We supply film schools and small rental houses from a catalogue. They ask for a three-axis camera stabiliser with a two-handed handlebar, a top handle and a stand for tuning it.

1. It steadies cameras up to 4.5 kg. Bodies are up to 120 mm wide and 110 mm from base to accessory shoe, with shoulders at least 20 mm below the shoe. They reach 100 mm behind the centre of gravity, which lies 40 to 50 mm above the base. Lenses reach 150 mm ahead of it.
2. Pan is endless at 200 deg/s. Roll is 25 degrees each way at 30 deg/s. Tilt is 45 degrees up to 135 down at 100 deg/s.
3. Students will turn the camera by hand with the power off. No wire may suffer.
4. Balancing takes no tools, and settings can be read off and repeated.
5. It takes 1/4-20 and 3/8-16 UNC camera screws and an ISO 518 accessory shoe. Clamp-on monitors need a 25 mm bar.
6. It runs three hours from a pack that is changed without tools. Two 12 V outlets near the camera give 3 A in all.
7. It is set up over USB and steered by a 2.4 GHz remote.
8. Without camera and stand it weighs under 4 kg, and it is no wider than 650 mm.
9. The stand holds it, camera fitted, on a level table, and the lens swings clear. It comes apart without tools.
10. It works from -15 to 50 °C, in dust but not rain.
11. We sell 3,000 a year at the upper end of our range. Cost matters, but steadiness comes first.
12. We are a metalworking shop for camera supports. We cannot handle magnesium safely, and assembly is a small bench crew with hand tools.

---

## What the hands and the motors carry

The camera weighs 4.5 × 9.81 = 44 N. I budget 2.77 kg for the carried part and 1.38 kg for the stand, 4.15 kg in all. Aluminium castings bring my estimate to about 3.3 kg carried, so hands and stand hold 7.8 kg, or 77 N.

A balanced camera needs no holding torque. The motors only correct small errors and speed the mass up. The main task is therefore to bring the centre of gravity onto all three axes, and to keep friction and play out of them.

## Choosing the layout

| Choice | Taken | Rejected, and why |
|---|---|---|
| Drive | motor directly on each axis | geared servo: its friction and backlash pass the hands' shake to the camera |
| Camera support | cage between two pivots | one arm: its root takes 44 × 0.136 = 6.0 N m of twist; with two, the heavier-loaded arm gives 3.5 N m |
| Pan wiring | slip ring in the hollow shaft | wound loop: it ends an endless pan |
| Battery | ahead of the pan axis, on the turning side | behind the upright: it adds to the mass already behind the axis |

With the battery on the turning side, the slip ring feeds only the pan motor's driver.

From the handlebar down come the pan motor, a rearward arm, an upright, the roll motor, a yoke, and the cage on the tilt axis. Roll and tilt cross 246 mm below the bar.

## Room for the camera

The posts stand 180 mm apart, which leaves 160 mm between their clamps. The tilt motor's weight is on the right, so the camera balances slightly left, and I set the cage's middle 15 mm left of the roll axis. The right clamp is then 65 mm from that axis, and a 120 mm body centred on it has 5 mm to spare.

At full spread there are 133 mm between plate and shoe ring. The plate drops to 57 mm below the tilt axis and the ring rises to 76 mm above it, so a 110 mm body needs its centre of gravity at least 34 mm up. With that at 40 mm, the body's rear top corner swings at √(100² + 70²) = 122 mm, and the yoke begins at 129 mm. The base and sensor box hang low, so the camera balances a little higher than that, most of all a light one.

## Balancing by hand

| Slide | Travel | Held by |
|---|---|---|
| Plate, fore and aft | 67 mm | cam lever |
| Base, sideways | 62 mm | two wing levers |
| Lower crossbar, up and down | 69 mm | two cam levers |
| Upright, along the pan arm | 106 mm | M5 lead screw, then cam lever |

Posts, rods, pan arm, plate and shoe arm carry ticks every 2.5 mm, the posts above and below their pivots, so that both crossbars can be set again. The camera hides the plate's top, so its ticks are on the right edge and are read at the base's front end. Those of the shoe arm are read beside its nut. Posts and rods are ground 0.15 mm under their nominal bores so that they slide freely. The base's slit front bore is only 11.9 mm on an 11.85 mm rod, because its short lugs close very little.

The two lower rods carry the camera over 126 mm. They are loaded most with the lens straight down. The centre of gravity then stands up to 85 mm off the rods, which lie 30 mm apart, so each takes 44 × 85 / 30 = 125 N, in opposite directions. With the ends taken as hinged, 125 × 126 / 4 = 3,900 N mm on 80 mm³ gives 49 MPa, and a rod bends about 0.16 mm.

## One motor, three times

A bought frameless set, 50 mm across with a 14 mm stack, gives 0.42 N m rated and 1.2 N m peak.

- **Balance error:** 0.42 / 44 allows the centre of gravity to be 9.5 mm off.
- **Pan:** a 250 mm long camera gives about 0.03 kg m², and 1.2 kg of links at 150 mm add as much again. The peak reaches 200 deg/s in about 0.2 s. Roll and tilt are slower.
- **Power:** at 0.125 N m per root watt the peak takes 92 W, or 6.4 A. The controller holds all motors to 10 A. With 3 A for the outlets that stays under the 15 A fuse.

Roll loads the bearings most. The camera hangs 152 mm ahead of the front bearing, and the bearings stand 30.5 mm apart. The front one takes 44 × 183 / 30.5 = 264 N, or about 340 N with yoke and cage. A thin 6806 holds 2,900 N and leaves room for a hollow shaft.

In pan about 68 N hangs on the shaft. The wave washer's 110 N exceeds it, so the preload holds up to a jolt of 1.6 g.

## Turning it with the power off

There is no brake, so the axes swing freely. A rubber-sleeved pin stops roll at 110 degrees each way.

Tilt stops at 270 up and 150 down, 420 degrees in all, which one fixed lug cannot allow. A loose ring carries a lug that runs in two grooves, each giving 210 degrees. At peak torque the lug takes 1.2 / 0.0076 = 158 N, about 20 MPa. That is high for TPU. A hand on the camera's back, 100 mm from the axis, does as much with 1.2 / 0.1 = 12 N, and students will push harder. The ring is therefore of stainless steel, which costs the soft stop. Its life needs a test, and the knock has to be worked out for groove, yoke and the pivot bearing, which takes the lug's whole force. A lens that reaches 150 mm meets the upright on its way to the upper stop. That stays open: shorter grooves must stop it sooner, or the upright needs a rubber pad.

## Wires through moving joints

Battery leads run through the pan arm, under shelves that keep them off the lead screw, to the main board in the upright. Two leads pass through the roll shaft into the yoke. One goes to the tilt driver. The other winds as a clock spring of 2.5 turns in the left pivot and goes on to the sensor box, with slack for the slides. The port panel is plastic so that the aerial behind it is free.

## How the pieces are made

| Pieces | Material | Process and what it asks |
|---|---|---|
| Yoke, upright, handle bracket, stand blocks | A380 | die casting; draft, machined seats |
| Wing levers, 21,000 a year | A380 | die casting; one core forms socket and hole |
| Pan arm, dock rail, bar saddle, camera base, plate, post and shoe clamps | 6063-T6 | extrusion, then milling; constant section |
| Motor housings and end bells, 9,000 of each | 6061-T6 | turning |
| Motor shafts, stub axle, pivot housing | 7075-T6 | turning |
| Cage posts and rods | 6061-T6 tube | grinding, engraving |
| Stop ring | 420 stainless steel | turning, then milling |
| Cam levers | 7075-T6 | milling |
| Yoke and upright covers | 5052-H32 | laser cutting |
| Pack shells, motor caps, sensor box | PC-ABS | injection moulding; draft |
| Grip sleeves, feet | rubber | moulding |
| Handlebar | carbon tube 25 × 23 | bought; 60 g |

At 3,000 a year a die pays for the yoke, which would otherwise be mostly chips. Its zigzag ribs take the twist.

Bearings, slip ring, cells, screws, catches and outlets are bought.

## The stand

Two arms slope 7 degrees down to hooks. Each arm carries 38 N about 220 mm beyond its socket, which gives 14 MPa in a 25 × 1.5 tube. The bar lies 430 mm up, so the tilt axis is 184 mm over the table. The legs are 380 mm long, and the feet touch down about 111 mm ahead of the bar.

The gimbal hangs from the bar, so its 77 N acts at that height. Once the bar has rolled against the hooks' noses, this is 106 mm behind the line on which the stand tips. The stand's own 13.5 N acts 294 mm behind it and 245 mm up. On a level table it takes a forward push of (77 × 106 + 13.5 × 294) / 430 = 28 N at the bar to tip it. Without a push it tips at a slope of 12,100 / (77 × 430 + 13.5 × 245) = 0.33, or about 18 degrees. Legs of 305 mm would tip at 14 N and at about 9 degrees, short of the usual 10.

## Assembly and service

Motors are built and cured first. Then come the pan hub with its motor, arm and dock, the upright with roll motor and yoke, and the lead screw. The cage goes on, with the base already on its rods, and the gimbal slides onto the bar's dovetail. The yoke's hub cap and pivot cap sit on a soft bead and prise off to reach the wires.

## Check against the brief

| Need | Verdict |
|---|---|
| 4.5 kg | the parts worked above hold it: 49 MPa in the rods and 14 MPa in the stand's arms, where 6061-T6 yields at 276 MPa, and 340 N on a bearing for 2,900 N; castings, clamps and steadiness to be tested |
| Camera size | met at 4.5 kg; 133 mm for 110, and 5 mm beside a 120 mm body; light, tall cameras to be tested: they have 76 − 70 = 6 mm to rise against the low base, so the least weight has to be worked out, and longer posts or a weight on top added if it is too high |
| Ranges and speeds | ranges met; speeds to be tested |
| Turning by hand | the slip ring frees pan, and stops limit the twist in roll and, with the steel ring, in tilt; wire and stop ring life to be tested |
| Tool-free, repeatable balance | met; levers, knobs and wing screws set it, and every slide has ticks |
| Screws, shoe, 25 mm bar | shoe and bar met; the plate has holes for both screws, but the screws aren't in the model yet: one of each must be added, with a folding ring, a head up to 18 mm across and 6 mm high, and 7 mm under it, of which 4.5 mm stand out of the 2.5 mm plate |
| Three hours | to be tested; at an estimated mean of 7.2 W, 14.4 × 1.58 / 7.2 = 3.2 h with outlets unused; at -15 °C the cells lose more than these 5% to spare, so the pack needs larger ones |
| Pack change, outlets | pack change met, with one thumb screw; two outlets fitted, their 3 A to be tested |
| USB, remote | the upright has openings for the USB port and the aerial; the remote, its receiver and the aerial are still to be chosen and drawn; range to be tested |
| Under 4 kg | about 3.3 kg by estimate, over my own budget; to be weighed |
| Under 650 mm | met, 560 mm |
| Stand | a lens 80 mm across clears by 184 − √(150² + 40²) = 29 mm; thumb screws part it; by the sum above it tips at about 18 degrees; stability to be tested |
| -15 to 50 °C, dust | to be tested; ports and bearings have no seals, so the ports need plugs and the bearings seals of low drag |
| No magnesium, hand tools | no piece is of magnesium; hand tools not met, as the pack shells are welded: they need screws or glue, or the pack must be bought finished |
| Cost | not costed; dies, motors and machining have to be priced for 3,000 a year |

Weak spots:

- Square-shouldered cameras clear the right upper clamp and its lever only up to 113 mm wide if centred on the roll axis.
- The stand's long legs take up about 410 × 450 mm of the table.
- Accessories drawing the full 3 A cut the running time to well under an hour. The buyer has yet to say whether the three hours include them; if so, the pack must hold at least (36 + 7.2) × 3 = 130 Wh, not 23.

design.py (build123d, millimetres) builds the pieces and their assembly, and ends with product, the parts list, where each made piece names the folder of its shop programs. Its other words: bodies: what moves as one, the first standing still; joins: how the copies of a body hold; joints: a tree, each at 0 in the pose drawn; holds_by: the pair that keeps a setting, or hand, or load; flexible: thin and springy; stops: copies that meet at the end of a range; couples: gears, screws, belts and cables; followers: pushed along until they touch; cables: drawn only; order: each copy with the way it comes from, and how far; show: about six seconds of the product at work; pushed: stays until it is moved on; yearly: how many are made in a year; spec: the ratings, loads, sizes and flows of such a product; drives: what moves each axis; tools: tool points with their payload; tolerances: datums, sizes and fits that matter, by piece. Part 1 of 4:

FILE: design.py
"""Three-axis camera gimbal for 4.5 kg, with its handlebar and tuning stand. The lens looks along -y."""

import math
from functools import cache

from build123d import *


# ---- Axes
BAR_Z = 430  # the handlebar's axis over the floor; the pan axis crosses it at x = y = 0
DROP = 246  # from the handlebar down to the roll and tilt axes
TILT_Z = BAR_Z - DROP
ROLL_STOP = 110
TILT_UP, TILT_DOWN = 270, 150

# ---- Fits and fasteners
BOND = 0.1  # glue line, on the diameter
TIGHT, SLIP = 0.005, 0.02  # a bearing ring that is pressed, and one that is bonded, on the diameter
SLIDE = 0.15  # a clamp's play on its tube
PRESS = 0.03  # a dowel's hole is reamed so much under
LEAD_IN = 0.4
DRAFT = 1.5
SHUT_OFF = 3.5  # the lean of faces on which a mould's halves shut
INSIDE_R, ROOT_R = 0.8, 0.5  # in moulded shells: between walls, and at the roots of ribs
STOCK = 0.5  # on the machined faces of castings
SLIT = 1
EDGE_BREAK = 0.3
PITCH = {2: 0.4, 2.5: 0.45, 3: 0.5, 4: 0.7, 5: 0.8, 8: 1}
CLEAR = {2: 2.4, 2.5: 2.9, 3: 3.4, 4: 4.5, 5: 5.5}
CAP_HEAD = {2: (3.8, 1.5), 2.5: (4.5, 2), 3: (5.5, 2.5), 4: (7, 3)}  # across, key
SUNK_HEAD = 2.24  # of the thread's diameter
TICK_PITCH, TICK_DEPTH, TICK_SHORT, TICK_LONG = 2.5, 0.2, 2.5, 4

STAND_Y = 252
SPLAY = 26
TUBE_D, TUBE_WALL = 25, 1.5
SOCKET_X, SOCKET_D, SOCKET_L, SOCKET_SOLID = 36, 30, 55, 25
SOCKET_FLAT, SOCKET_FLAT_L, SOCKET_SEAT = 13.5, 36, -6.5
SOCKET_SCREWS = (7, 18)
BLOCK_H, BLOCK_WALL, BLOCK_RIB, BLOCK_BACK, BLOCK_LEAD_IN = 22, 2.6, 7, 23, 1.4
BLOCK_PLAN = [(17, BLOCK_BACK), (47, 7), (62, -23), (41, -34), (23, -BLOCK_BACK)]
LEG_L, LEG_SLOT = 380, (30, 6)  # so long that the loaded stand takes a push of 28 N at the bar
FOOT_L, FOOT_END, FOOT_ROUND, FOOT_BORE = 21, 5, 6, TUBE_D - 0.6
REST_Z, REST_SLOPE, REST_L = BAR_Z + 31, 7, 195
REST_SOCKET_L, REST_SOCKET_SOLID, REST_STEP, REST_SEAT = 60, 35, (2, 33), -8
REST_PLUG_L, REST_PLUG_IN, REST_PLUG_FLAT = 28, 18, -10.5
HOOK_W, HOOK_T, HOOK_SEAT, HOOK_RISE, HOOK_ANGLE = 12, 5, 28, 26, 55
HOOK_SCREWS = (7, 20)
POST_D, POST_WALL, POST_TOP = 35, 2.4, 290
POST_SLOT, POST_LOCK_Z, POST_FLAT, THUMB_SCREW_L = 100, 241, 17, 10
MAST_D, MAST_WALL, POST_PLUG_L = 30, 2, 14
MAST_Z = POST_LOCK_Z - POST_PLUG_L / 2
SPIGOT_COLLAR_D, SPIGOT_COLLAR_H, SPIGOT_IN, SPIGOT_STUD = 38, 12, 20, (9, 18)
FOOT_BLOCK_Z, HEAD_BLOCK_Z = SOCKET_D / 2 + SOCKET_FLAT, REST_Z + REST_STEP[0]
MAST_TOP = HEAD_BLOCK_Z - SPIGOT_COLLAR_H

# ---- Handlebar
BAR_D, BAR_BORE, BAR_L = 25, 23, 514
BAR_SEAT = BAR_D + 0.7  # as extruded; the caps press the bar on its bottom
SADDLE_D, SADDLE_L, SADDLE_MID = 31, 104, 52
EAR_Y, EAR_T, EAR_GAP, EAR_SCREW_Y = 21.5, 4, 0.4, 18.2
SADDLE_BACK, SADDLE_RIB, SADDLE_PAD = 23, (-12, 6), 18
TAIL_NECK, TAIL_H, TAIL_ANGLE, TAIL_PLAY = 19, 6, 60, 0.08  # the coupling's dovetail
TAIL_STOCK, TAIL_RAMP, RAMP_ANGLE = 0.3, 3.8, 30  # the flanks are milled, with ramps that push a catch's pin back
BRACKET_W, BRACKET_SCREWS, BRACKET_SEAT = 14, (-7, 1.5), 29
HANDLE_Z, HANDLE_Y, HANDLE_BOSS_D, HANDLE_BOSS_L = 64, 54, 28, 24
HANDLE_SPIGOT, HANDLE_PIN, HANDLE_PIN_Y = (22, 15, 17), (4, 26), 8  # across, long, bore; the cross pin keeps the top handle from turning
BRACKET_CELLS, BRACKET_CELL, BRACKET_DIMPLES = [(42.4, 19.6), (51.2, 29.4), (60, 39.2)], 6.2, [(34.5, 11.5), (69.5, 45.4)]
GRIP_X, GRIP_SPLAY = 238, 10
GRIP_CLAMP_D, GRIP_CLAMP_UP, GRIP_CLAMP_DOWN, GRIP_LOCK_Z, GRIP_LOCK_Y = 34, 23.5, 23, 16.5, 15
GRIP_THREAD, GRIP_STUD, GRIP_RELIEF = 8, 9.5, 1.5
GRIP_COLLAR_D, GRIP_COLLAR_H, GRIP_CAP_H, GRIP_IN, GRIP_WALL, GRIP_HOLLOW = 30, 8, 9, 10, 0.8, 21.5
SLEEVE_D, SLEEVE_L, SLEEVE_BAND_D, SLEEVE_BAND = 30.6, 104, 32, 7
WEAVE_ROUND, WEAVE_ROWS, WEAVE_PITCH, WEAVE_GROOVE = 6, 10, 3.4, (10, 1.2, 0.8)

# ---- Levers
WING_HUB_D, WING_KEY, WING_H, WING_L, WING_SEAT, WING_BLADE_Z, WING_PARTING = 12, 7.5, 10, 18, 6, 3, 8.8
CAM_W, CAM_R, CAM_LIFT, CAM_L, CAM_SLOT, CAM_PIN_D, CAM_PIN_FLAT = 12, 4.4, 0.4, 30, 6.2, 6, 1.9
CAM_PAD, CAM_WINDOWS = (8.6, CAM_W, 0.6), [(-1, 18), (19, 11)]
CAM_OUT = CAM_PAD[2] + CAM_R + CAM_LIFT  # from the clamp's face to the pin
CAM_SCREW_L, CAM_PIN_SPOT = 20, 5.9

# ---- Motor, the same in all three joints; z runs from its mounting face back to the cap
MOTOR_D, HOUSING_L, HOUSING_FRONT, HOUSING_SEAM, HOUSING_BORE = 54, 36, 5.5, 13, 39.5
PILOT_H, PILOT_PLAY = 1.5, 0.05
STATOR_D, STATOR_BORE, STACK_L, STACK_Z, WINDING_H, STATOR_SLOTS = 50, 35, 14, 10, 4, 18
ROTOR_D, ROTOR_BORE, ROTOR_OVER, ROTOR_POLES = 33.8, 26, 2, 20
FRONT_BEARING, FRONT_Z = (30, 42, 7), -2.5  # 6806: 2900 N static against 340 N in roll; it locates the shaft, and stands out as the motor's pilot
REAR_BEARING, REAR_BEARING_Z = (17, 26, 5), 29  # 6803: its outer ring slides, on a wave washer
WAVE_WASHER, WAVE_H = (21.4, 25.6, 0.5), 1.4  # 2.5 high when free; it presses with 110 N, more than hangs on the pan shaft
BELL_Z, BELL_TOP, BELL_ROOM, BELL_SCREW_Z = 30, 41.5, 42, 32.7
BELL_SCREWS, BELL_BAY = (60, 180, 300), (49, 25)  # four bays in the rim leave room for the plugs: across, wide
LEAD_R, LEAD_D = 21.3, 5
CAP_PCD, CAP_T, CAP_WALL, CAP_BOSS_D = 46.5, 4.5, 1.4, 7  # the screws at both ends of the motor lie on this circle
DUCT_W, DUCT_R, DUCT_WALL, DUCT_Z = 14.6, 31.2, 1.6, 7  # the cap's duct covers the leads, which run outside the housing
DRIVER_Z, DRIVER_D, DRIVER_BORE, DRIVER_SCREW_R, BOARD_T = 36.5, 41, 16.8, 17.8, 1
SHAFT_FACE, SHAFT_HEAD_D, SHAFT_PILOT_D, SHAFT_BORE, SHAFT_WAY = -7.5, 31.8, 16, 12.6, 7.5
SHAFT_SCREWS = [(a * 10.3, b * 6.2) for a in (1, -1) for b in (1, -1)]
SHAFT_HOLES, SHAFT_HOLE = (0, 73, 107, 180, 253, 287), (11.2, 5, 11)  # they lighten the head: radius, across, deep
SHAFT_WAIST = (18, 11, 23)  # under the rotor: across, from, to
MAGNET, MAGNET_Z, ENCODER_R = (10, 16, 4), 36, 10.8  # the angle sensor lies on the driver board, beside the ring and level with its middle
CLIP_Z, CLIP_GROOVE = REAR_BEARING_Z + REAR_BEARING[2], (16.2, 1.1)  # DIN 471
SLIP_RING_D, SLIP_RING_L, SLIP_RING_TOP, SPINDLE_D, SPINDLE_TOP = 12.5, 20, 22, 4.4, 46
SPINDLE_FLATS, SPINDLE_SHOULDER, SPINDLE_SLOT = 3, 42.8, (7, 3.2)
RING_T, RING_BORE = 6, 35  # the ring of a link that a motor is bolted to

# ---- Pan coupling, hub, arm and battery dock; z from the handlebar's axis
MOUNT_Z, MOUNT_TOP, MOUNT_LUG = -27, -16, (14, 9.5, -7)
MOUNT_LOCK_Z, MOUNT_CATCH_Z, CATCH_HOLE = -11.5, -19.5, 3.3
PAN_Z = MOUNT_Z - BELL_TOP
HUB_D, HUB_BORE, HUB_TOP, HUB_BOTTOM, HUB_FLOOR = 58, 55.4, -53, -88, 4
HUB_ROOM_D, HUB_COVER_D, HUB_COVER_T, HUB_COVER_SCREW = 44, 47, 1, 20
HUB_NOSE_Y, HUB_NOSE_W, HUB_NOSE_TOP = -42, 40, -60
HUB_TAIL_Y, HUB_TAIL_W, HUB_SOCKET_Y = 54, 32, 30
ARM_W, ARM_H, ARM_R, ARM_Z, ARM_WALL, ARM_END = 26, 30, 6, -71, 1.5, 192
ARM_STOCK, ARM_CORNER, SOCKET_R = 0.25, 7, 5.2  # the four flats are milled; the extruded corners stand clear in eye and socket
ARM_SHELF = (4.7, 1.2)  # two shelves keep the leads under the lead screw: from the middle, thick
ARM_SLOT, ARM_SLOT_Y = 8.4, 52
ARM_SCREWS = [(a * 9, b * 11) for a in (1, -1) for b in (1, -1)]
ARM_LOCK_Y, ARM_RIB = 44, (4.5, 4.6)
END_CAP_T, KNOB_D, KNOB_L, KNOB_FLUTES, LEAD_SCREW_L = 3, 18, 11, 8, 140
THRUST_WASHER = (5.3, 10, 1)
DOCK_W, DOCK_H, DOCK_Z, DOCK_NOSE, DOCK_TAIL = 42, 14, -80, -166, -24
DOCK_MOUTH, DOCK_SLOT, DOCK_LIP, DOCK_WALL, DOCK_WEB = 28, 34, 1.5, 1.5, 3.3
DOCK_PAD, DOCK_PAD_X, DOCK_SCREW = 4, 8, (11, -38)  # the web is thick where screws and detent go through it
DETENT, DOCK_WINDOWS, DOCK_WINDOW = (11.8, -60), (-89, -138), (27, 44)
CONTACT_W, CONTACT_H, CONTACT_L, CONTACT_Z = 15, 7, 9, -65.5
CONTACT_SLOT, FUSE, FUSE_AT = (10, 12.5), (3.2, 7, 3.2), (-1.8, -13)  # the contact goes in with its leads on: the slot's width and depth
PACK_W, PACK_H, PACK_L, PACK_WALL, PACK_ROUND = 38, 28, 128, 1.5, 5
PACK_Y, PACK_Z = HUB_NOSE_Y - 0.3, DOCK_Z + DOCK_H / 2 + 0.1
PACK_SHOULDER, PACK_STEP, PACK_CAP_Y, PACK_SKIRT = 6, 0.8, -92, (-24, 10)  # the nose cap stands proud, and runs back along the side: to y, high
CELLS, CELLS_Y = (32, 92, 21.5), -8  # they have 3 mm to swell, and end short of the button
BUTTON_D, BUTTON_Y, BUTTON_BODY, LIGHTS_Y = 8, -116, (10, 6), (-108, -105, -102, -99)
LOCK_Y, LOCK_Z, LOCK_W, LOCK_X, LOCK_NUT, LOCK_HOLE = -92, -82.4, 12, 26, (5.5, 2.4), 3.3  # the pack's thumb screw, whose tip enters the rail; y on the pack

# ---- Upright; z from the handlebar's axis
UPRIGHT_Y, UPRIGHT_DEPTH, UPRIGHT_W, UPRIGHT_WALL = 145.5, 32, 38, 1.6
EYE_WALL, EYE_PLAY, EYE_LUG_X, EYE_LEDGE, EYE_SLIT_Z, EYE_SCREW_X = 4.5, 0.12, -23, -55.5, -62.5, -18.2
ROOM_TOP, ROOM_BOTTOM = -89.5, -216
NUT_W, NUT_T, NUT_Y, NUT_SCREW_Z, NUT_TAIL_Z = 8, 7, 162, -92, -98
GUIDE_Z, GUIDE_L = -84, 5
MAIN_W, MAIN_L, MAIN_Z, MAIN_Y, MAIN_SCREW = 31, 94, -152, 161, (12.6, 42.5)
PORTS, PORT_W = {"D-Bus": (33, 8.4), "USB": (21, 12), "CAN": (9, 9.4)}, 8.4  # up the main board's edge, and long
BIND_Y, BIND_D, AERIAL_Y, AERIAL_WINDOW = 0, 3, -9.5, 13
COVER_T, COVER_SINK, COVER_SCREWS = 1.5, 3.6, [(a * 14, z) for a in (1, -1) for z in (-101, -203)]
LAMP, LAMP_PIPE = (0, -18), (4, 1.5, 14.5)  # on the main board
PANEL, PANEL_Z = (19, 76, 1.5), -135
FAN_R, STOP_PIN_R, STOP_PIN, BUMPER = 37, 32.5, (5, 20), (10, 6)  # the roll stop: a pin 13 deep in the yoke, with a rubber sleeve

# ---- Yoke; z from the tilt axis
YOKE_T, YOKE_TOP, YOKE_BOTTOM, YOKE_WALL, YOKE_RIB, YOKE_BEND, YOKE_WAY = 14, 15, -14, 1.8, 1.4, 16, 3
YOKE_Y, YOKE_LEFT, YOKE_RIGHT, YOKE_CORNER = 136, -130.5, 96.5, 26
YOKE_HUB, YOKE_POCKET, YOKE_FLOOR_Y = (80, 42), (74, 36), 138
YOKE_WINDOW, YOKE_CHANNEL_X, YOKE_RIGHT_END = (27, 10, 17), 35, 28
TRUSS_X, TRUSS_BAYS, TRUSS_ROUND, ARM_RIBS = 42, {-1: 5, 1: 3}, 1.3, (56, 80)  # zigzag ribs take the twist that the camera puts on the back and corners
TRUSS_CORNER = [(28.5, 130), (12.5, 129.5), (11, 114), (-5, 108)]  # inward from the arm, and y
YOKE_FACE_Y = UPRIGHT_Y + RING_T + SHAFT_FACE
PIVOT_D, PIVOT_ROOM, PIVOT_WALL, PIVOT_NOSE_D, PIVOT_FLAT = 32, 27, 3, 23, 10.3
PIVOT_BEARING, PIVOT_FLOAT = (8, 16, 5), 0.4  # 688: its outer ring slides, so that the crossbars set the cage's width
STOP_R, STOP_W, STOP_DEPTH, STOP_LUG, STOP_RING_T = 7.6, 4, 3, 80, 1  # a floating ring whose lug runs in two grooves lets the tilt stop allow more than a turn
COIL_R, COIL_TURNS, COIL_ROOM = (11.6, 5.2), 2.5, 4.6  # the sensor lead's clock spring
SHEET_T = 1

# ---- Cage; z from the tilt axis
CAGE_X, CAGE_HALF = -15, 90
CAGE_POST_D, CAGE_WALL, CAGE_TOP, CAGE_BOTTOM = 15, 1, 93, -100
POST_CAP_D, POST_CAP_H = 17.5, 5
PIVOT_BLOCK, PIVOT_BLOCK_W, PIVOT_BLOCK_H, PIVOT_EAR, PIVOT_SEAT = 12, 29, 30, 6, 5.5
CLAMP_SCREWS = [(a * 11, b * 12) for a in (1, -1) for b in (1, -1)]
AXLE_FLANGE_D, AXLE_FLANGE_T, AXLE_GAP, AXLE_BORE = 30, 5.5, 0.9, 5.5
CAGE_PIN, AXLE_PIN_Y = (3, 6), -12  # dowels set the posts in their clamps, and let the stub axle go on one way only
TILT_X = CAGE_X + CAGE_HALF + PIVOT_BLOCK - SHAFT_FACE
AXLE_X = CAGE_X - CAGE_HALF - PIVOT_BLOCK
PIVOT_X = AXLE_X - AXLE_FLANGE_T - AXLE_GAP
COLLAR_D = 20
LOWER_Z, LOWER_D, LOWER_Y, LOWER_H, LOWER_SOCKET, LOWER_LUG_X, LOWER_SCREW_Y = -62, 12, 15, 16, (14, 27), 3.5, -14.5
UPPER_Z, UPPER_D, UPPER_Y, UPPER_H, UPPER_SOCKET, UPPER_DROP = 86, 10, 7.5, 14, (9, 21), 24
UPPER_LOCK, UPPER_LUG_Y = (12.5, -17.5), (-12, 7)
SHOE_X, SHOE_L, SHOE_T, SHOE_KNOB_D, SHOE_KNOB_H = -8, 20, 7.5, 20, 16
SHOE_ARM_T, SHOE_REACH, SHOE_Y = 3, (20, 62), 30  # the foot slides fore and aft in a slotted arm, to meet the shoe of a balanced camera
SHOE_RING, SHOE_NUT, SHOE_NECK, SHOE_STUD = (22, 2.5), (10.5, 5), (12, 1.2), 12
BASE_X, BASE_W, BASE_L, BASE_CHEEK, BASE_FLOOR, BASE_DECK, BASE_RAIL = -38, 64, 60, 8, 26, 3, 31.5
BASE_LOCK, BASE_FRONT, BASE_BOTTOM, BASE_BOSS_X, BASE_SHELF = (28, -13), -24, -19, 18, 3
BASE_CLAMP_D = 11.9  # the slit bore on the front rod, whose short lugs close only a little; the rear bore stays free
JAW_L, JAW_Z, JAW_SCREW_Z, JAW_ROOM = 24, 8, 22.5, 0.5  # two thirds of the screw's pull reach the plate; the fixed rail stands back on the jaw's side
PLATE_W, PLATE_L, PLATE_T, PLATE_TAIL, PLATE_Y = 54, 130, 3, 40, 5
PLATE_SLOT, PLATE_SLOT_Y, PLATE_HOLES = 44, -8, [(-45, 9.9), (32, 6.6), (49, 9.9)]  # for 1/4-20 and 3/8-16 UNC camera screws
PLATE_POCKETS = [(-45, 28, 24), (-9, 28, 44), (38.5, 20, 47)]  # y, wide, long
PLATE_CATCH, PLATE_TRACK, CATCH_PIN_D, CATCH_THREAD_L, CATCH_NUT_T = (-12, -25.5), (-57, 13, 5.2), 2.9, 13, 2.5  # its pin runs in a track beside the camera screws: from, to, wide
PLATE_RAMP, PLATE_LEAD_IN = 4.8, 2  # the back end rides over the pin
BOX_W, BOX_L, BOX_Y, BOX_TOP, BOX_SEAM, BOX_BOTTOM, BOX_WALL = 47, 58, 5, -9.5, -26, -30.5, 1.5
BOX_SCREWS = [(a * 18, BOX_Y + b * 23.5) for a in (1, -1) for b in (1, -1)]
OUTLET, OUTLET_X, USB_A, USB_A_X = (14, 11, 8), 8, (14.6, 7), 8.4
BOX_LEAD, BOX_CORE = (-8, 26), (2.6, 7)

# ---- Leads, and their plugs on the boards, in each board's own plane
CORE, LEAD_W, BEND = 1, 3.7, 3  # a lead is a flat row of cores: thick, wide; its bends' radius
PLUG_H, PLUG_REACH = BOARD_T + 1, 5  # where the cores leave a plug
DRIVER_IN, DRIVER_PHASES = (-13.5, 0), (13.5, 0)
MAIN_BATTERY, MAIN_PAN, MAIN_ROLL, MAIN_TILT, MAIN_SENSOR = (0, 41.8), (-7.7, 26), (0, -41.8), (7.7, -26.5), (-7.7, -26.5)
SENSOR_IN = (-9.5, 17.5)

STAND = (Align.CENTER, Align.CENTER, Align.MIN)
HANG = (Align.CENTER, Align.CENTER, Align.MAX)
X, Y, Z = Vector(1, 0, 0), Vector(0, 1, 0), Vector(0, 0, 1)
BOTH = (1, -1)


# ---------------------------------------------------------------- features


def polar(r, angle, z=0):
    return Vector(r * math.cos(math.radians(angle)), r * math.sin(math.radians(angle)), z)


def square_on(pcd, z=0):
    return [polar(pcd / 2, 45 + 90 * k, z) for k in range(4)]


def across_y(y):
    """A sketch plane with the piece's x and z, whose normal is -y."""
    return Plane.XZ.offset(-y)


def section(*corners):
    """A turned piece's half section from (diameter, z) corners; a third figure chamfers that corner."""
    points = []
    for k, (d, z, *edge) in enumerate(corners):
        for other in (corners[k - 1], corners[(k + 1) % len(corners)]) if edge else ():
            way = Vector((other[0] - d) / 2, other[1] - z).normalized() * edge[0]
            points.append((round(d + 2 * way.X, 3), round(z + way.Y, 3)))
        points += [] if edge else [(d, z)]
    return points


def turned(points):
    with BuildSketch(Plane.XZ) as half:
        Polygon(*[(d / 2, z) for d, z in points], align=None)
    revolve(half.sketch, axis=Axis.Z)


def outline(*corners):
    """A face through (u, v) corners; a third figure rounds that corner."""
    clockwise = sum(a[0] * b[1] - a[1] * b[0] for a, b in zip(corners, corners[1:] + corners[:1])) < 0
    with BuildSketch() as face:
        Polygon(*[c[:2] for c in corners[:: -1 if clockwise else 1]], align=None)
        for u, v, *radius in corners:
            if radius:
                fillet(face.vertices().sort_by_distance((u, v, 0))[0], radius[0])
    return face.sketch.face()


def mirrored(half):
    """The corners of a whole outline from those on its +u side."""
    return [*half, *[(-u, *rest) for u, *rest in reversed(half)]]


def block(x, y, z, mode=Mode.ADD):
    with Locations((min(x), min(y), min(z))):
        Box(*(abs(b - a) for a, b in (x, y, z)), align=Align.MIN, mode=mode)


def boss(points, way, d, height, taper=0, mode=Mode.ADD):
    with Locations(*[Plane(Vector(p), z_dir=way) for p in points]):
        if taper:
            Cone(d / 2, d / 2 - height * math.tan(math.radians(taper)), height, align=STAND, mode=mode)
        else:
            Cylinder(d / 2, height, align=STAND, mode=mode)


def drilled(points, way, d, depth, taper=0):
    """Holes from points on a face, along way."""
    boss(points, way, d, depth, taper, Mode.SUBTRACT)


def bored(points, way, profile):
    with BuildPart() as tool:
        turned(profile)
    with Locations(*[Plane(Vector(p), z_dir=way) for p in points]):
        add(tool.part, mode=Mode.SUBTRACT)


def tapped(points, way, d, depth):
    """Blind threads: the tap drill goes two pitches deeper."""
    core, end = round(d - PITCH[d], 2), depth + 2 * PITCH[d]
    bored(points, way, [(0, -0.5), (d, -0.5), (d, depth), (core, depth), (core, end), (0, end + 0.3 * core)])


def sunk(points, way, d, depth):
    """Countersunk clearance holes for ISO 10642."""
    head = SUNK_HEAD * d
    bored(points, way, [(0, -1), (head, -1), (head, 0), (CLEAR[d], (head - CLEAR[d]) / 2), (CLEAR[d], depth), (0, depth)])


def ticks(start, length):
    """A scale's places and the lengths of its ticks: each fourth is longer."""
    return [(start + k * TICK_PITCH, TICK_SHORT if k % 4 else TICK_LONG) for k in range(round(length / TICK_PITCH) + 1)]


def engraved(r, scale):
    """V-grooves round the -y side of a tube."""
    grooves = []
    for z, length in scale:
        vee, arc = outline((TICK_DEPTH - r, z), (-r - 0.1, z + TICK_DEPTH + 0.1), (-r - 0.1, z - TICK_DEPTH - 0.1)), math.degrees(length / r)
        grooves.append(Solid.revolve(Rot(0, 0, -arc / 2) * (Plane.YZ * vee), arc, Axis.Z))
    add(grooves, mode=Mode.SUBTRACT)


def scribed(place, scale):
    """V-grooves in a flat face: the scale runs along the place's y, and its ticks along x."""
    grooves = []
    for y, length in scale:
        vee = outline((y, -TICK_DEPTH), (y + 2 * TICK_DEPTH, TICK_DEPTH), (y - 2 * TICK_DEPTH, TICK_DEPTH))
        grooves.append(Solid.extrude(Plane.YZ * vee, X * length).moved(place))
    add(grooves, mode=Mode.SUBTRACT)


def pipe(d, wall, start, end):
    turned([(d - 2 * wall, start), (d, start), (d, end), (d - 2 * wall, end)])


def dovetail(neck, height, top, play=0.0):
    """A dovetail that widens downward from its neck at top."""
    flare = height / math.tan(math.radians(TAIL_ANGLE))
    return outline(*mirrored([(neck / 2 + play, top), (neck / 2 + flare + play, top - height)]))


def tapered(face, height, angle=DRAFT):
    """A prism that narrows away from its face."""
    prism = Solid.extrude(face, Z * height)
    return prism.draft([f for f in prism.faces() if abs(f.normal_at().Z) < 0.1], Plane(face.center(), z_dir=Z * height), angle)


def tail_plan(neck, length, ramp):
    """A dovetail's neck, along x, with a ramp of that depth at each corner."""
    end, run = length / 2 + TAIL_H, 1 / math.tan(math.radians(RAMP_ANGLE))
    return mirrored([(length / 2 - ramp * run, -neck / 2), (end, ramp + TAIL_H / run - neck / 2), (end, neck / 2 - ramp - TAIL_H / run), (length / 2 - ramp * run, neck / 2)])


def milled_flanks(plan, length, place):
    """What the dovetail cutter takes from a tail that hangs under place."""
    waste = Box(length, length, TAIL_H, align=HANG, mode=Mode.PRIVATE) - tapered(outline(*plan), -TAIL_H, TAIL_ANGLE - 90)
    add(waste.moved(place), mode=Mode.SUBTRACT)


def lathe_piece(points):
    with BuildPart() as piece:
        turned(points)
    return piece.part


def plain_tube(d, wall, start, end):
    with BuildPart() as piece:
        pipe(d, wall, start, end)
    return piece.part


# ---------------------------------------------------------------- tuning stand


def socket_frame(side, z, y=STAND_Y):
    """z along a leg or rest arm from the back of its socket, x up."""
    return Plane((side * SOCKET_X, y, z), x_dir=Z, z_dir=polar(1, side * SPLAY - 90)).location


BLOCK_SCREWS = [(socket_frame(side, 0, 0) * Pos(0, 0, s)).position for side in BOTH for s in SOCKET_SCREWS]
BLOCK_LOCK = (0, BLOCK_BACK, BLOCK_H / 2)


@cache
def stand_block_casting():
    plan = outline(*mirrored([(*p, 6) for p in BLOCK_PLAN]))
    with BuildPart() as casting:
        extrude(plan, BLOCK_H, taper=DRAFT)
        chamfer(casting.faces().sort_by(Axis.Z)[-1].edges(), 1.2)
        with BuildSketch() as pockets:  # underneath
            add(plan)
            offset(amount=-BLOCK_WALL - 1.5)
            Circle(POST_D / 2 + 5.5, mode=Mode.SUBTRACT)
            for side in BOTH:
                with Locations(Pos(side * SOCKET_X, 0) * Rot(0, 0, side * SPLAY)):
                    Rectangle(BLOCK_RIB + 2, 100, mode=Mode.SUBTRACT)
        for face in pockets.faces():
            if face.area > 20:
                extrude(Face(face.outer_wire().offset_2d(1.5)), BLOCK_H - 3, dir=Z, taper=DRAFT, mode=Mode.SUBTRACT)
        drilled([(0, 0, 0)], Z, POST_D - 0.7, BLOCK_H, 0.8)
        drilled([(0, 0, BLOCK_H)], -Z, POST_D + 1.4, BLOCK_LEAD_IN, 45)
    return casting.part


def make_stand_block():
    with BuildPart() as piece:
        add(stand_block_casting())
        drilled([(0, 0, 0)], Z, POST_D + 0.05, BLOCK_H)
        tapped(BLOCK_SCREWS, Z, 4, 11.5)
        drilled([BLOCK_LOCK], -Y, 4, 8)
    return piece.part


def socket_section(length, solid):
    return section((0, 0), (SOCKET_D, 0, 1.5), (SOCKET_D, length, 0.6), (TUBE_D + BOND, length, 0.5), (TUBE_D + BOND, solid), (0, solid))


SOCKET, REST_SOCKET = socket_section(SOCKET_L, SOCKET_SOLID), socket_section(REST_SOCKET_L, REST_SOCKET_SOLID)


def make_rest_socket():
    """Its step and screws lie level while its arm slopes down to the handlebar."""
    level = Rot(0, REST_SLOPE, 0)
    seats, up = [(level * Pos(REST_SEAT, 0, s)).position for s in SOCKET_SCREWS], (level * Pos(X)).position
    with BuildPart() as piece:
        turned(REST_SOCKET)
        with Locations(level * Pos(REST_STEP[0], 0, REST_STEP[1])):
            Box(SOCKET_D, 2 * SOCKET_D, REST_SOCKET_L, align=(Align.MIN, Align.CENTER, Align.MAX), mode=Mode.SUBTRACT)
        drilled(seats, up, CLEAR[4], SOCKET_D)
        drilled(seats, -up, 8, SOCKET_D)
    return piece.part


def make_leg_socket():
    with BuildPart() as piece:
        turned(SOCKET)
        block((SOCKET_FLAT, 20), (-10, 10), (0, SOCKET_FLAT_L), Mode.SUBTRACT)
        drilled([(SOCKET_SEAT, 0, s) for s in SOCKET_SCREWS], X, CLEAR[4], SOCKET_D)
        drilled([(SOCKET_SEAT, 0, s) for s in SOCKET_SCREWS], -X, 8, SOCKET_D)
    return piece.part


def make_leg():
    with BuildPart() as piece:
        pipe(TUBE_D, TUBE_WALL, 0, LEG_L)
        with BuildSketch(Plane.XZ):
            with Locations((0, LEG_L / 2)):
                SlotOverall(*LEG_SLOT, rotation=90)
        extrude(amount=TUBE_D, both=True, mode=Mode.SUBTRACT)
    return piece.part


def make_foot():
    with BuildPart() as piece:
        boss([(0, 0, FOOT_END)], -Z, SOCKET_D, FOOT_L)
        fillet(piece.faces().sort_by(Axis.Z)[-1].edges(), FOOT_ROUND)
        drilled([(0, 0, 0)], -Z, FOOT_BORE, FOOT_L)
    return piece.part


def make_rest_arm():
    return plain_tube(TUBE_D, TUBE_WALL, 0, REST_L)


TUBE_PLUG = TUBE_D - 2 * TUBE_WALL - BOND
REST_PLUG = section((0, REST_PLUG_L), (TUBE_D, REST_PLUG_L, 1.5), (TUBE_D, 0), (TUBE_PLUG, 0), (TUBE_PLUG, -REST_PLUG_IN, 0.8), (18, -REST_PLUG_IN), (18, 0), (0, 0))


def make_rest_plug():
    with BuildPart() as piece:
        turned(REST_PLUG)
        block((REST_PLUG_FLAT, -20), (-10, 10), (0, REST_PLUG_L), Mode.SUBTRACT)
        tapped([(REST_PLUG_FLAT, 0, s) for s in HOOK_SCREWS], X, 4, 8.5)
    return piece.part


def make_hook():
    """z along the sloping arm; the seat under the handlebar is level."""
    slope, back = math.radians(REST_SLOPE), REST_PLUG_FLAT - HOOK_T
    knee = Vector((REST_Z + REST_PLUG_FLAT * math.cos(slope) - BAR_Z + BAR_D / 2) / math.sin(slope) - REST_SOCKET_SOLID - REST_L, REST_PLUG_FLAT)
    seat = knee + polar(HOOK_SEAT, REST_SLOPE)
    tip = seat + polar(HOOK_RISE, REST_SLOPE + HOOK_ANGLE)
    nose = tip + polar(HOOK_T, REST_SLOPE + HOOK_ANGLE - 90)
    heel = seat + polar(HOOK_T / math.cos(math.radians(HOOK_ANGLE / 2)), REST_SLOPE + HOOK_ANGLE / 2 - 90)
    with BuildPart() as piece:
        side = outline((0.5, REST_PLUG_FLAT), (knee.X, knee.Y, 5.2), (seat.X, seat.Y, 5.2), (tip.X, tip.Y, 2), (nose.X, nose.Y, 2), (heel.X, heel.Y, 10), (knee.X + HOOK_T * math.tan(slope / 2), back, 10), (0.5, back, 2))
        extrude(Plane.ZX * side, HOOK_W / 2, both=True)
        drilled([(back, 0, s) for s in HOOK_SCREWS], X, CLEAR[4], HOOK_T)
    return piece.part


POST_Z = FOOT_BLOCK_Z - 4
POST_SLOT_Z = POST_LOCK_Z - POST_SLOT / 2
OUTER_POST = section((POST_D - 2 * POST_WALL, POST_Z, EDGE_BREAK), (POST_D, POST_Z, LEAD_IN), (POST_D, POST_TOP, LEAD_IN), (POST_D - 2 * POST_WALL, POST_TOP, EDGE_BREAK))


def make_outer_post():
    with BuildPart() as piece:
        turned(OUTER_POST)
        block((POST_FLAT, 20), (-10, 10), (POST_SLOT_Z - POST_SLOT / 2 - 8, POST_LOCK_Z + 8), Mode.SUBTRACT)
        with BuildSketch(Plane.YZ):
            with Locations((0, POST_SLOT_Z)):
                SlotCenterToCenter(POST_SLOT, CLEAR[4], rotation=90)
        extrude(amount=POST_D, mode=Mode.SUBTRACT)
        chamfer(piece.faces().filter_by(Plane.YZ).sort_by(Axis.X)[-1].inner_wires()[0].edges(), EDGE_BREAK)
    return piece.part


def make_inner_post():
    with BuildPart() as piece:
        pipe(MAST_D, MAST_WALL, MAST_Z, MAST_TOP)
        drilled([(0, 0, POST_LOCK_Z)], X, CLEAR[4], MAST_D)
    return piece.part


MAST_PLUG = MAST_D - 2 * MAST_WALL - BOND
SPIGOT = section((0, BLOCK_H + SPIGOT_STUD[1]), (SPIGOT_STUD[0], BLOCK_H + SPIGOT_STUD[1], 1.5), (SPIGOT_STUD[0], BLOCK_H), (POST_D, BLOCK_H, 0.8), (POST_D, 0), (SPIGOT_COLLAR_D, 0), (SPIGOT_COLLAR_D, -SPIGOT_COLLAR_H, 2), (MAST_PLUG, -SPIGOT_COLLAR_H),
                 (MAST_PLUG, -SPIGOT_COLLAR_H - SPIGOT_IN, 0.8), (21, -SPIGOT_COLLAR_H - SPIGOT_IN), (21, BLOCK_H - 3), (0, BLOCK_H - 3))
POST_PLUG = section((0, -1.5), (MAST_D - 0.2, -1.5, 0.5), (MAST_D - 0.2, 0), (MAST_PLUG, 0), (MAST_PLUG, POST_PLUG_L, 0.8), (0, POST_PLUG_L))


def make_post_spigot():
    return lathe_piece(SPIGOT)


def make_post_plug():
    """Shuts the inner post and takes the thread of the height lock."""
    with BuildPart() as piece:
        turned(POST_PLUG)
        tapped([(MAST_PLUG / 2, 0, POST_PLUG_L / 2)], -X, 4, 8)
    return piece.part


# ---------------------------------------------------------------- handlebar

BAR_PLUG = section((0, 3), (BAR_D - 0.1, 3, 1), (BAR_D - 0.1, 0), (BAR_BORE - BOND, 0), (BAR_BORE - BOND, -8, 0.5), (20, -8), (20, 1), (0, 1))
EAR_X = (SADDLE_L + SADDLE_MID) / 4
EAR_SCREWS = [(a * EAR_X, b * EAR_SCREW_Y) for a in BOTH for b in BOTH]
TAIL_TOP = -SADDLE_D / 2
SADDLE_TAIL = tail_plan(TAIL_NECK, SADDLE_MID, TAIL_RAMP)


def make_handlebar():
    return plain_tube(BAR_D, (BAR_D - BAR_BORE) / 2, -BAR_L / 2, BAR_L / 2)


def make_bar_plug():
    return lathe_piece(BAR_PLUG)


@cache
def saddle_section():
    r, low = SADDLE_D / 2, -EAR_GAP - EAR_T - 1
    with BuildSketch() as face:
        Circle(r)
        add(outline((-EAR_Y, -EAR_GAP, 1), (-EAR_Y, low, 2), (-r, low), (-r, -r, 2.5), (TAIL_NECK / 2 + 1, -r), (r - 1.5, SADDLE_RIB[0]), (SADDLE_BACK, SADDLE_RIB[0], 1), (SADDLE_BACK, SADDLE_RIB[1], 1), (0, SADDLE_RIB[1]), (0, -EAR_GAP)))
        add(dovetail(TAIL_NECK, TAIL_H, TAIL_TOP, TAIL_STOCK))
        with Locations((0, (BAR_SEAT - BAR_D) / 2 - 0.02)):
            Circle(BAR_SEAT / 2, mode=Mode.SUBTRACT)
    return face.sketch.face()


@cache
def saddle_blank():
    return extrude(Plane.YZ * saddle_section(), SADDLE_L / 2, both=True)


def make_bar_saddle():
    with BuildPart() as piece:
        add(saddle_blank())
        for side in BOTH:
            wing = (side * SADDLE_MID / 2, side * SADDLE_L)
            block(wing, (-30, 30), (-EAR_GAP, 30), Mode.SUBTRACT)
            block(wing, (-30, 30), (TAIL_TOP, -30), Mode.SUBTRACT)
            rib = outline((side * SADDLE_PAD / 2, SADDLE_D / 2, 5.2), (wing[1], SADDLE_D / 2), (wing[1], 30), (side * SADDLE_PAD / 2, 30))
            extrude(Plane.XY.offset(-EAR_GAP - EAR_T - 1) * rib, -20, mode=Mode.SUBTRACT)
            extrude(Plane.XY.offset(-EAR_GAP) * rib, 20, mode=Mode.SUBTRACT)  # the rib stays only under the handle's bracket
        milled_flanks(SADDLE_TAIL, SADDLE_MID, Pos(0, 0, TAIL_TOP))
        block((-SADDLE_MID / 2, SADDLE_MID / 2), (-30, -SADDLE_D / 2), (-30, 30), Mode.SUBTRACT)
        with BuildSketch(Plane.XY.offset(-10)):  # lightens the dovetail
            SlotOverall(SADDLE_MID - 8, 12)
        extrude(amount=-15, mode=Mode.SUBTRACT)
        drilled([(x, y, 0) for x, y in EAR_SCREWS], -Z, 3, 14)
        tapped([(0, SADDLE_BACK, z) for z in BRACKET_SCREWS], -Y, 4, 7.2)
        drilled([(0, SADDLE_BACK, MOUNT_CATCH_Z)], -Y, CATCH_HOLE, SADDLE_BACK - 8)
    return piece.part


@cache
def bar_cap_section():
    with BuildSketch() as face:
        Circle(SADDLE_D / 2)
        RectangleRounded(2 * EAR_Y, 2 * (EAR_GAP + EAR_T), 2)
        Circle(BAR_D / 2, mode=Mode.SUBTRACT)
        split(bisect_by=Plane.XZ.offset(-EAR_GAP), keep=Keep.BOTTOM)
    return face.sketch.face()


BAR_CAP_L = (SADDLE_L - SADDLE_MID) / 2 - 1


def bar_cap_blank():
    return extrude(Plane.YZ * bar_cap_section(), BAR_CAP_L / 2, both=True)


def make_bar_cap():
    with BuildPart() as piece:
        add(bar_cap_blank())
        drilled([(0, side * EAR_SCREW_Y, 0) for side in BOTH], Z, CLEAR[3], 12)
    return piece.part


@cache
def bracket_slides():
    """The side cores: one hollows the boss and is drawn forward, one leaves the screw heads' room and is drawn back."""
    with BuildPart() as front:
        boss([(0, 0, -3)], Z, HANDLE_SPIGOT[0] - STOCK, HANDLE_BOSS_L, DRAFT)
    with BuildPart() as back:
        with BuildSketch(across_y(BRACKET_SEAT)):
            with Locations((0, sum(BRACKET_SCREWS) / 2)):
                SlotCenterToCenter(BRACKET_SCREWS[1] - BRACKET_SCREWS[0], 7.4, rotation=90)
        extrude(amount=-20, taper=-2)
    return front.part.moved(Plane((0, HANDLE_Y, HANDLE_Z), z_dir=Y).location), back.part


@cache
def bracket_casting():
    neck, back, half = HANDLE_Z - HANDLE_BOSS_D / 2 - 3, HANDLE_Y + HANDLE_BOSS_L, BRACKET_W / 2
    foot, front = SADDLE_BACK - STOCK, HANDLE_Y - STOCK
    side = outline((foot, SADDLE_RIB[0] - 1, 1), (SADDLE_BACK + 11, SADDLE_RIB[0] - 1, 4), (SADDLE_BACK + 15, -4, 10), (back - 1, neck - 1, 6), (back - 1, HANDLE_Z), (HANDLE_Y + 1, HANDLE_Z), (HANDLE_Y + 1, neck + 2, 5), (foot, 9, 6))
    with BuildSketch() as cell:
        RegularPolygon(BRACKET_CELL, 6, rotation=23)
        fillet(cell.vertices(), 2)
    with BuildPart() as head:
        add([tapered(outline((front, 40), (back, 40), (back, 90), (front, 90)), way * 15).moved(Plane.YZ.location) for way in BOTH])
        boss([(0, HANDLE_Y - 5, HANDLE_Z)], Y, HANDLE_BOSS_D, 40, mode=Mode.INTERSECT)
    with BuildPart() as casting:
        add([head.part, *(tapered(side, way * half).moved(Plane.YZ.location) for way in BOTH)])
        for way in BOTH:
            with Locations(*[Plane.YZ.location * Pos(y, z, way * half) for y, z in BRACKET_CELLS]):
                add(tapered(cell.sketch.face(), -way * (half - 1), 3), mode=Mode.SUBTRACT)
            drilled([(way * half, y, z) for y, z in BRACKET_DIMPLES], X * -way, 6.2, half - 1, 3)
        add(bracket_slides(), mode=Mode.SUBTRACT)
    return casting.part


def make_handle_bracket():
    with BuildPart() as piece:
        add(bracket_casting())
        block((-20, 20), (0, SADDLE_BACK), (-20, 20), Mode.SUBTRACT)
        drilled([(0, HANDLE_Y, HANDLE_Z)], -Y, HANDLE_BOSS_D + 0.2, 2)
        drilled([(0, BRACKET_SEAT, z) for z in BRACKET_SCREWS], -Y, CLEAR[4], 10)
        drilled([(0, HANDLE_Y, HANDLE_Z)], Y, HANDLE_SPIGOT[0], HANDLE_SPIGOT[1] + 1)
        drilled([(-HANDLE_BOSS_D, HANDLE_Y + HANDLE_PIN_Y, HANDLE_Z)], X, HANDLE_PIN[0] - PRESS, 2 * HANDLE_BOSS_D)
    return piece.part


GRIP_CLAMP = section((0, GRIP_CLAMP_UP), (GRIP_CLAMP_D, GRIP_CLAMP_UP, 0.8), (GRIP_CLAMP_D, -GRIP_CLAMP_DOWN, 2.5), (GRIP_THREAD, -GRIP_CLAMP_DOWN), (GRIP_THREAD, -8), (0, -8))


def grip_clamp(side):
    """z along the grip; the handlebar crosses it at the splay."""
    along = Vector(math.cos(math.radians(GRIP_SPLAY)), 0, -side * math.sin(math.radians(GRIP_SPLAY)))
    with BuildPart() as piece:
        turned(GRIP_CLAMP)
        drilled([along * -30], along, BAR_D + SLIDE, 60)
        block((-20, 20), (-SLIT / 2, SLIT / 2), (0, 30), Mode.SUBTRACT)
        lock = [(0, -GRIP_LOCK_Y, GRIP_LOCK_Z)]
        drilled(lock, -Y, WING_HUB_D, 5)
        drilled(lock, Y, CLEAR[4], GRIP_LOCK_Y)
        tapped([(0, SLIT / 2, GRIP_LOCK_Z)], Y, 4, 10)
    return piece.part


def make_right_grip_clamp():
    return grip_clamp(1)


def make_left_grip_clamp():
    with BuildPart() as piece:
        add(mirror(make_right_grip_clamp(), Plane.YZ, mode=Mode.PRIVATE))
    return piece.part


GRIP_PLUG = TUBE_D - 2 * GRIP_WALL - BOND
GRIP_NECK = [(GRIP_COLLAR_D, 0, 0.6), (GRIP_COLLAR_D, -GRIP_COLLAR_H), (GRIP_PLUG, -GRIP_COLLAR_H), (GRIP_PLUG, -GRIP_COLLAR_H - GRIP_IN, 0.5), (GRIP_HOLLOW, -GRIP_COLLAR_H - GRIP_IN), (GRIP_HOLLOW, -4)]
GRIP_COLLAR = section((0, GRIP_STUD), (GRIP_THREAD, GRIP_STUD, 0.7), (GRIP_THREAD, GRIP_RELIEF), (GRIP_THREAD - 1.4, GRIP_RELIEF), (GRIP_THREAD - 1.4, 0), *GRIP_NECK, (0, -4))
HANDLE_COLLAR = section((HANDLE_SPIGOT[2], HANDLE_SPIGOT[1]), (HANDLE_SPIGOT[0] - BOND / 2, HANDLE_SPIGOT[1], 0.7), (HANDLE_SPIGOT[0] - BOND / 2, 0), *GRIP_NECK, (HANDLE_SPIGOT[2], -4))
GRIP_CAP = section((0, -GRIP_CAP_H + 0.5), (24, -GRIP_CAP_H + 0.5), (25, -GRIP_CAP_H), (SLEEVE_BAND_D - 0.8, -GRIP_CAP_H, 1.2), (SLEEVE_BAND_D - 0.8, 0), (GRIP_PLUG, 0), (GRIP_PLUG, GRIP_IN, 0.5), (GRIP_HOLLOW, GRIP_IN), (GRIP_HOLLOW, -7), (0, -7))


def make_grip_collar():
    return lathe_piece(GRIP_COLLAR)


def make_handle_collar():
    with BuildPart() as piece:
        turned(HANDLE_COLLAR)
        drilled([(-GRIP_COLLAR_D, 0, HANDLE_PIN_Y)], X, HANDLE_PIN[0] + BOND / 2, 2 * GRIP_COLLAR_D)
    return piece.part


def make_grip_tube():
    return plain_tube(TUBE_D, GRIP_WALL, -SLEEVE_L / 2, SLEEVE_L / 2)


def make_grip_sleeve():
    end, row = SLEEVE_L / 2, math.pi * SLEEVE_D / WEAVE_ROUND / 2
    band = [(SLEEVE_BAND_D, end), (SLEEVE_BAND_D, end - SLEEVE_BAND), (SLEEVE_D, end - SLEEVE_BAND - 1)]
    grooves = []
    for k in range(WEAVE_ROWS):  # basket weave: patches of three grooves, crossed from row to row
        lean = (-1) ** k
        for n in range(WEAVE_ROUND):
            for step in (-WEAVE_PITCH / math.sqrt(2), 0, WEAVE_PITCH / math.sqrt(2)):
                turn = 360 / WEAVE_ROUND * (n + k % 2 / 2) + math.degrees(2 * step / SLEEVE_D)
                grooves.append(Rot(0, 0, turn) * Pos(SLEEVE_D / 2, 0, (k - (WEAVE_ROWS - 1) / 2) * row - lean * step) * Rot(45 * lean, 0, 0))
    with BuildPart() as piece:
        turned([(TUBE_D, end), *band, *[(d, -z) for d, z in reversed(band)], (TUBE_D, -end)])
        with Locations(*grooves):
            Box(2 * WEAVE_GROOVE[2], *WEAVE_GROOVE[:2], mode=Mode.SUBTRACT)
    return piece.part


def make_grip_cap():
    return lathe_piece(GRIP_CAP)


# ---------------------------------------------------------------- levers


@cache
def wing_core():
    """A hexagon that turns the bolt by its head, and the shank's hole."""
    with BuildPart() as core:
        with BuildSketch(Plane.XY.offset(WING_H)) as mouth:
            RegularPolygon(WING_KEY / 2, 6, major_radius=False)
        add(tapered(mouth.sketch.face(), WING_SEAT - WING_H, 3))
        boss([(0, 0, WING_SEAT)], -Z, 4.7, WING_SEAT, 2.5)
    return core.part


def make_wing_lever():
    with BuildPart() as piece:
        with BuildSketch(Plane.XY.offset(WING_PARTING)) as plan:
            Circle(WING_HUB_D / 2)
            add(outline((0, 3.4), (WING_L, 2.2, 1.8), (WING_L, -2.2, 1.8), (0, -3.4)))
        extrude(plan.sketch, WING_H - WING_PARTING, taper=25)
        extrude(plan.sketch, WING_BLADE_Z - WING_PARTING, taper=2)
        boss([(0, 0, WING_PARTING)], -Z, WING_HUB_D, WING_PARTING, 2)
        add(wing_core(), mode=Mode.SUBTRACT)
    return piece.part


def make_cam_lever():
    """Drawn shut, on the top of its cam, whose lift is so small that it locks itself: z along the pin, the pad at -x."""
    with BuildPart() as piece:
        with BuildSketch() as side:
            with BuildLine():
                back = ThreePointArc((CAM_R - CAM_LIFT, 0), (3.8, 14), (0.4, CAM_L))
                belly = ThreePointArc((-1.9, CAM_L - 0.8), (1.4, 14), (1.2, 0))
                ThreePointArc(back @ 1, (-1.15, CAM_L + 0.75), belly @ 0)
                Line(belly @ 1, back @ 0)
            make_face()
            with Locations((-CAM_LIFT, 0)):
                Circle(CAM_R)
            fillet(side.vertices().sort_by_distance((1.4, CAM_R - CAM_LIFT, 0))[0], 2.6)
            Circle(CAM_PIN_D / 2, mode=Mode.SUBTRACT)
        extrude(amount=CAM_W / 2, both=True)
        with BuildSketch(Plane.YZ):
            for y, length in CAM_WINDOWS:
                with Locations((y, 0)):
                    RectangleRounded(length, CAM_SLOT, 2.6)
        extrude(amount=8, both=True, mode=Mode.SUBTRACT)
    return piece.part


CAM_PIN = section((0, -CAM_W / 2), (CAM_PIN_D - 0.05, -CAM_W / 2, 0.3), (CAM_PIN_D - 0.05, CAM_W / 2, 0.3), (0, CAM_W / 2))


def make_cam_pin():
    with BuildPart() as piece:
        turned(CAM_PIN)
        drilled([(CAM_PIN_FLAT, 0, 0)], X, CAM_PIN_SPOT, 3)
        drilled([(CAM_PIN_FLAT, 0, 0)], -X, 3.1, CAM_PIN_D)
    return piece.part


def make_cam_pad():
    with BuildPart() as piece:
        with BuildSketch():
            RectangleRounded(*CAM_PAD[:2], 1)
            Circle(CLEAR[3] / 2, mode=Mode.SUBTRACT)
        extrude(amount=CAM_PAD[2])
    return piece.part


# ---------------------------------------------------------------- motor

FRONT_SEAT, FRONT_BORE, FRONT_JOURNAL, REAR_JOURNAL = FRONT_Z + FRONT_BEARING[2], FRONT_BEARING[1] + SLIP, FRONT_BEARING[0] - SLIP, REAR_BEARING[0] + TIGHT
PILOT_D = FRONT_BEARING[1] + PILOT_PLAY
HOUSING = section((FRONT_BORE, 0, 0.3), (MOTOR_D, 0, 0.4), (MOTOR_D, HOUSING_SEAM), (MOTOR_D - 0.5, HOUSING_SEAM), (MOTOR_D - 0.5, HOUSING_SEAM + 0.5),
                  (MOTOR_D, HOUSING_SEAM + 0.5), (MOTOR_D, HOUSING_L, 0.3), (STATOR_D + 0.05, HOUSING_L, 0.4), (STATOR_D + 0.05, STACK_Z), (STATOR_D - 0.9, STACK_Z), (STATOR_D - 0.9, HOUSING_FRONT),
                  (HOUSING_BORE, HOUSING_FRONT), (HOUSING_BORE, FRONT_SEAT), (FRONT_BORE, FRONT_SEAT))
BELL_SEAT = REAR_BEARING_Z - WAVE_H
BELL = section((22, BELL_SEAT - 0.9), (29, BELL_SEAT - 0.9, 0.5), (29, BELL_Z), (STATOR_D + 0.02, BELL_Z, 0.4), (STATOR_D + 0.02, HOUSING_L), (MOTOR_D, HOUSING_L, 0.3), (MOTOR_D, BELL_TOP, 0.3), (BELL_ROOM, BELL_TOP, 0.3),
               (BELL_ROOM, DRIVER_Z), (31, DRIVER_Z), (31, CLIP_Z), (REAR_BEARING[1], CLIP_Z, 0.3), (REAR_BEARING[1], BELL_SEAT), (22, BELL_SEAT))
ROTOR_Z, ROTOR_TOP = STACK_Z - ROTOR_OVER, STACK_Z + STACK_L + ROTOR_OVER
SHAFT_PILOT, ROTOR_SEAT = SHAFT_PILOT_D - 0.04, ROTOR_BORE - 0.03

SHAFT = section((SHAFT_BORE, SHAFT_FACE - PILOT_H, 0.3), (SHAFT_PILOT, SHAFT_FACE - PILOT_H, 0.3), (SHAFT_PILOT, SHAFT_FACE), (SHAFT_HEAD_D, SHAFT_FACE, 0.4), (SHAFT_HEAD_D, FRONT_Z), (FRONT_JOURNAL, FRONT_Z),
                (FRONT_JOURNAL, FRONT_SEAT + 0.3), (ROTOR_BORE + 1.6, FRONT_SEAT + 2), (ROTOR_BORE + 1.6, ROTOR_Z), (ROTOR_SEAT, ROTOR_Z),
                (ROTOR_SEAT, SHAFT_WAIST[1]), SHAFT_WAIST[:2], SHAFT_WAIST[::2], (ROTOR_SEAT, SHAFT_WAIST[2]), (ROTOR_SEAT, ROTOR_TOP, 0.5), (19.6, ROTOR_TOP),
                (19.6, REAR_BEARING_Z), (REAR_JOURNAL, REAR_BEARING_Z), (REAR_JOURNAL, CLIP_Z), (CLIP_GROOVE[0], CLIP_Z), (CLIP_GROOVE[0], CLIP_Z + CLIP_GROOVE[1]),
                (REAR_JOURNAL, CLIP_Z + CLIP_GROOVE[1]), (REAR_JOURNAL, MAGNET_Z, 0.3), (MAGNET[0] - BOND, MAGNET_Z), (MAGNET[0] - BOND, MAGNET_Z + MAGNET[2], 0.3),
                (SHAFT_WAY, MAGNET_Z + MAGNET[2], 0.3), (SHAFT_WAY, SLIP_RING_TOP), (SHAFT_BORE, SLIP_RING_TOP))
DRIVER_SCREWS = [(0, side * DRIVER_SCREW_R, DRIVER_Z) for side in BOTH]
BELL_HEAD_R = MOTOR_D / 2 - 0.1


def make_motor_housing():
    with BuildPart() as piece:
        turned(HOUSING)
        drilled(square_on(CAP_PCD), Z, 2.5, HOUSING_FRONT)
        for angle in BELL_SCREWS:
            sunk([polar(BELL_HEAD_R, angle, BELL_SCREW_Z)], polar(-1, angle), 2, 3)
    return piece.part


def make_end_bell():
    with BuildPart() as piece:
        turned(BELL)
        with BuildSketch(Plane.XY.offset(DRIVER_Z)) as bays:
            Circle(BELL_BAY[0] / 2)
            with PolarLocations(0, 2, angular_range=180):
                Rectangle(MOTOR_D, BELL_BAY[1], mode=Mode.INTERSECT)
            fillet([v for v in bays.vertices() if math.hypot(v.X, v.Y) > BELL_ROOM / 2], 2.6)
        extrude(amount=BELL_TOP - DRIVER_Z, mode=Mode.SUBTRACT)
        tapped(square_on(CAP_PCD, BELL_TOP), -Z, 2.5, 4.8)
        drilled(DRIVER_SCREWS, -Z, 2, DRIVER_Z - BELL_Z)
        drilled([(LEAD_R, 0, DRIVER_Z)], -Z, LEAD_D, DRIVER_Z - BELL_Z)
        for angle in BELL_SCREWS:
            tapped([polar(STATOR_D / 2, angle, BELL_SCREW_Z)], polar(-1, angle), 2, 4.8)
    return piece.part


def make_motor_shaft():
    with BuildPart() as piece:
        turned(SHAFT)
        tapped([(x, y, SHAFT_FACE) for x, y in SHAFT_SCREWS], Z, 3, 7)
        drilled([polar(SHAFT_HOLE[0], a, SHAFT_FACE) for a in SHAFT_HOLES], Z, *SHAFT_HOLE[1:])
    return piece.part


def cap_plan(inset):
    """The cap with its duct at -x, on the bell's rim."""
    with BuildSketch(Plane.XY.offset(BELL_TOP)) as plan:
        Circle(MOTOR_D / 2 - inset * CAP_WALL)
        RectangleRounded(DUCT_R - inset * DUCT_WALL, DUCT_W - 2 * inset * DUCT_WALL, 3 - inset * DUCT_WALL, align=(Align.MAX, Align.CENTER))
    return plan.sketch.face()


@cache
def cap_room():
    with BuildPart() as room:
        add(tapered(cap_plan(1), CAP_T - CAP_WALL))
        boss(square_on(CAP_PCD, BELL_TOP + CAP_T), -Z, CAP_BOSS_D + 0.2, CAP_T, DRAFT, Mode.SUBTRACT)
    return room.part


def make_motor_cap():
    with BuildPart() as piece:
        add(tapered(cap_plan(0), CAP_T))
        chamfer(piece.faces().sort_by(Axis.Z)[-1].edges(), 1)
        add(cap_room(), mode=Mode.SUBTRACT)
        with BuildSketch(Plane.XY.offset(BELL_TOP)) as duct:
            add([cap_plan(0).moved(Pos(0, 0, -BELL_TOP))])
            add([cap_plan(1).moved(Pos(0, 0, -BELL_TOP))], mode=Mode.SUBTRACT)
            Circle(MOTOR_D / 2 + 0.15, mode=Mode.SUBTRACT)
        add(tapered(duct.sketch.face(), DUCT_Z - BELL_TOP, 0.55))
        with BuildSketch(Plane.XY.offset(BELL_TOP)):  # the bosses reach into the bell as its pilot
            with Locations(*square_on(CAP_PCD)):
                Circle(CAP_BOSS_D / 2 - 0.1)
            Circle(BELL_ROOM / 2 - BOND, mode=Mode.INTERSECT)
        extrude(amount=-0.8)
        sunk(square_on(CAP_PCD, BELL_TOP + CAP_T), -Z, 2.5, CAP_T)
    return piece.part


def make_driver_board():
    with BuildPart() as piece:
        with BuildSketch():
            Circle(DRIVER_D / 2)
            Circle(DRIVER_BORE / 2, mode=Mode.SUBTRACT)
            with Locations((LEAD_R + LEAD_D / 2, 0)):
                SlotCenterToCenter(LEAD_D, LEAD_D, mode=Mode.SUBTRACT)
            with Locations(*[p[:2] for p in DRIVER_SCREWS]):
                Circle(1.1, mode=Mode.SUBTRACT)
        extrude(amount=BOARD_T)
    return piece.part


def make_stator_stack():
    with BuildPart() as piece:
        pipe(STATOR_D, (STATOR_D - STATOR_BORE) / 2, 0, STACK_L)
        with PolarLocations(STATOR_BORE / 2, STATOR_SLOTS):
            Box(2.4, 1.2, STACK_L, align=STAND, mode=Mode.SUBTRACT)  # slot mouths between the teeth
    return piece.part
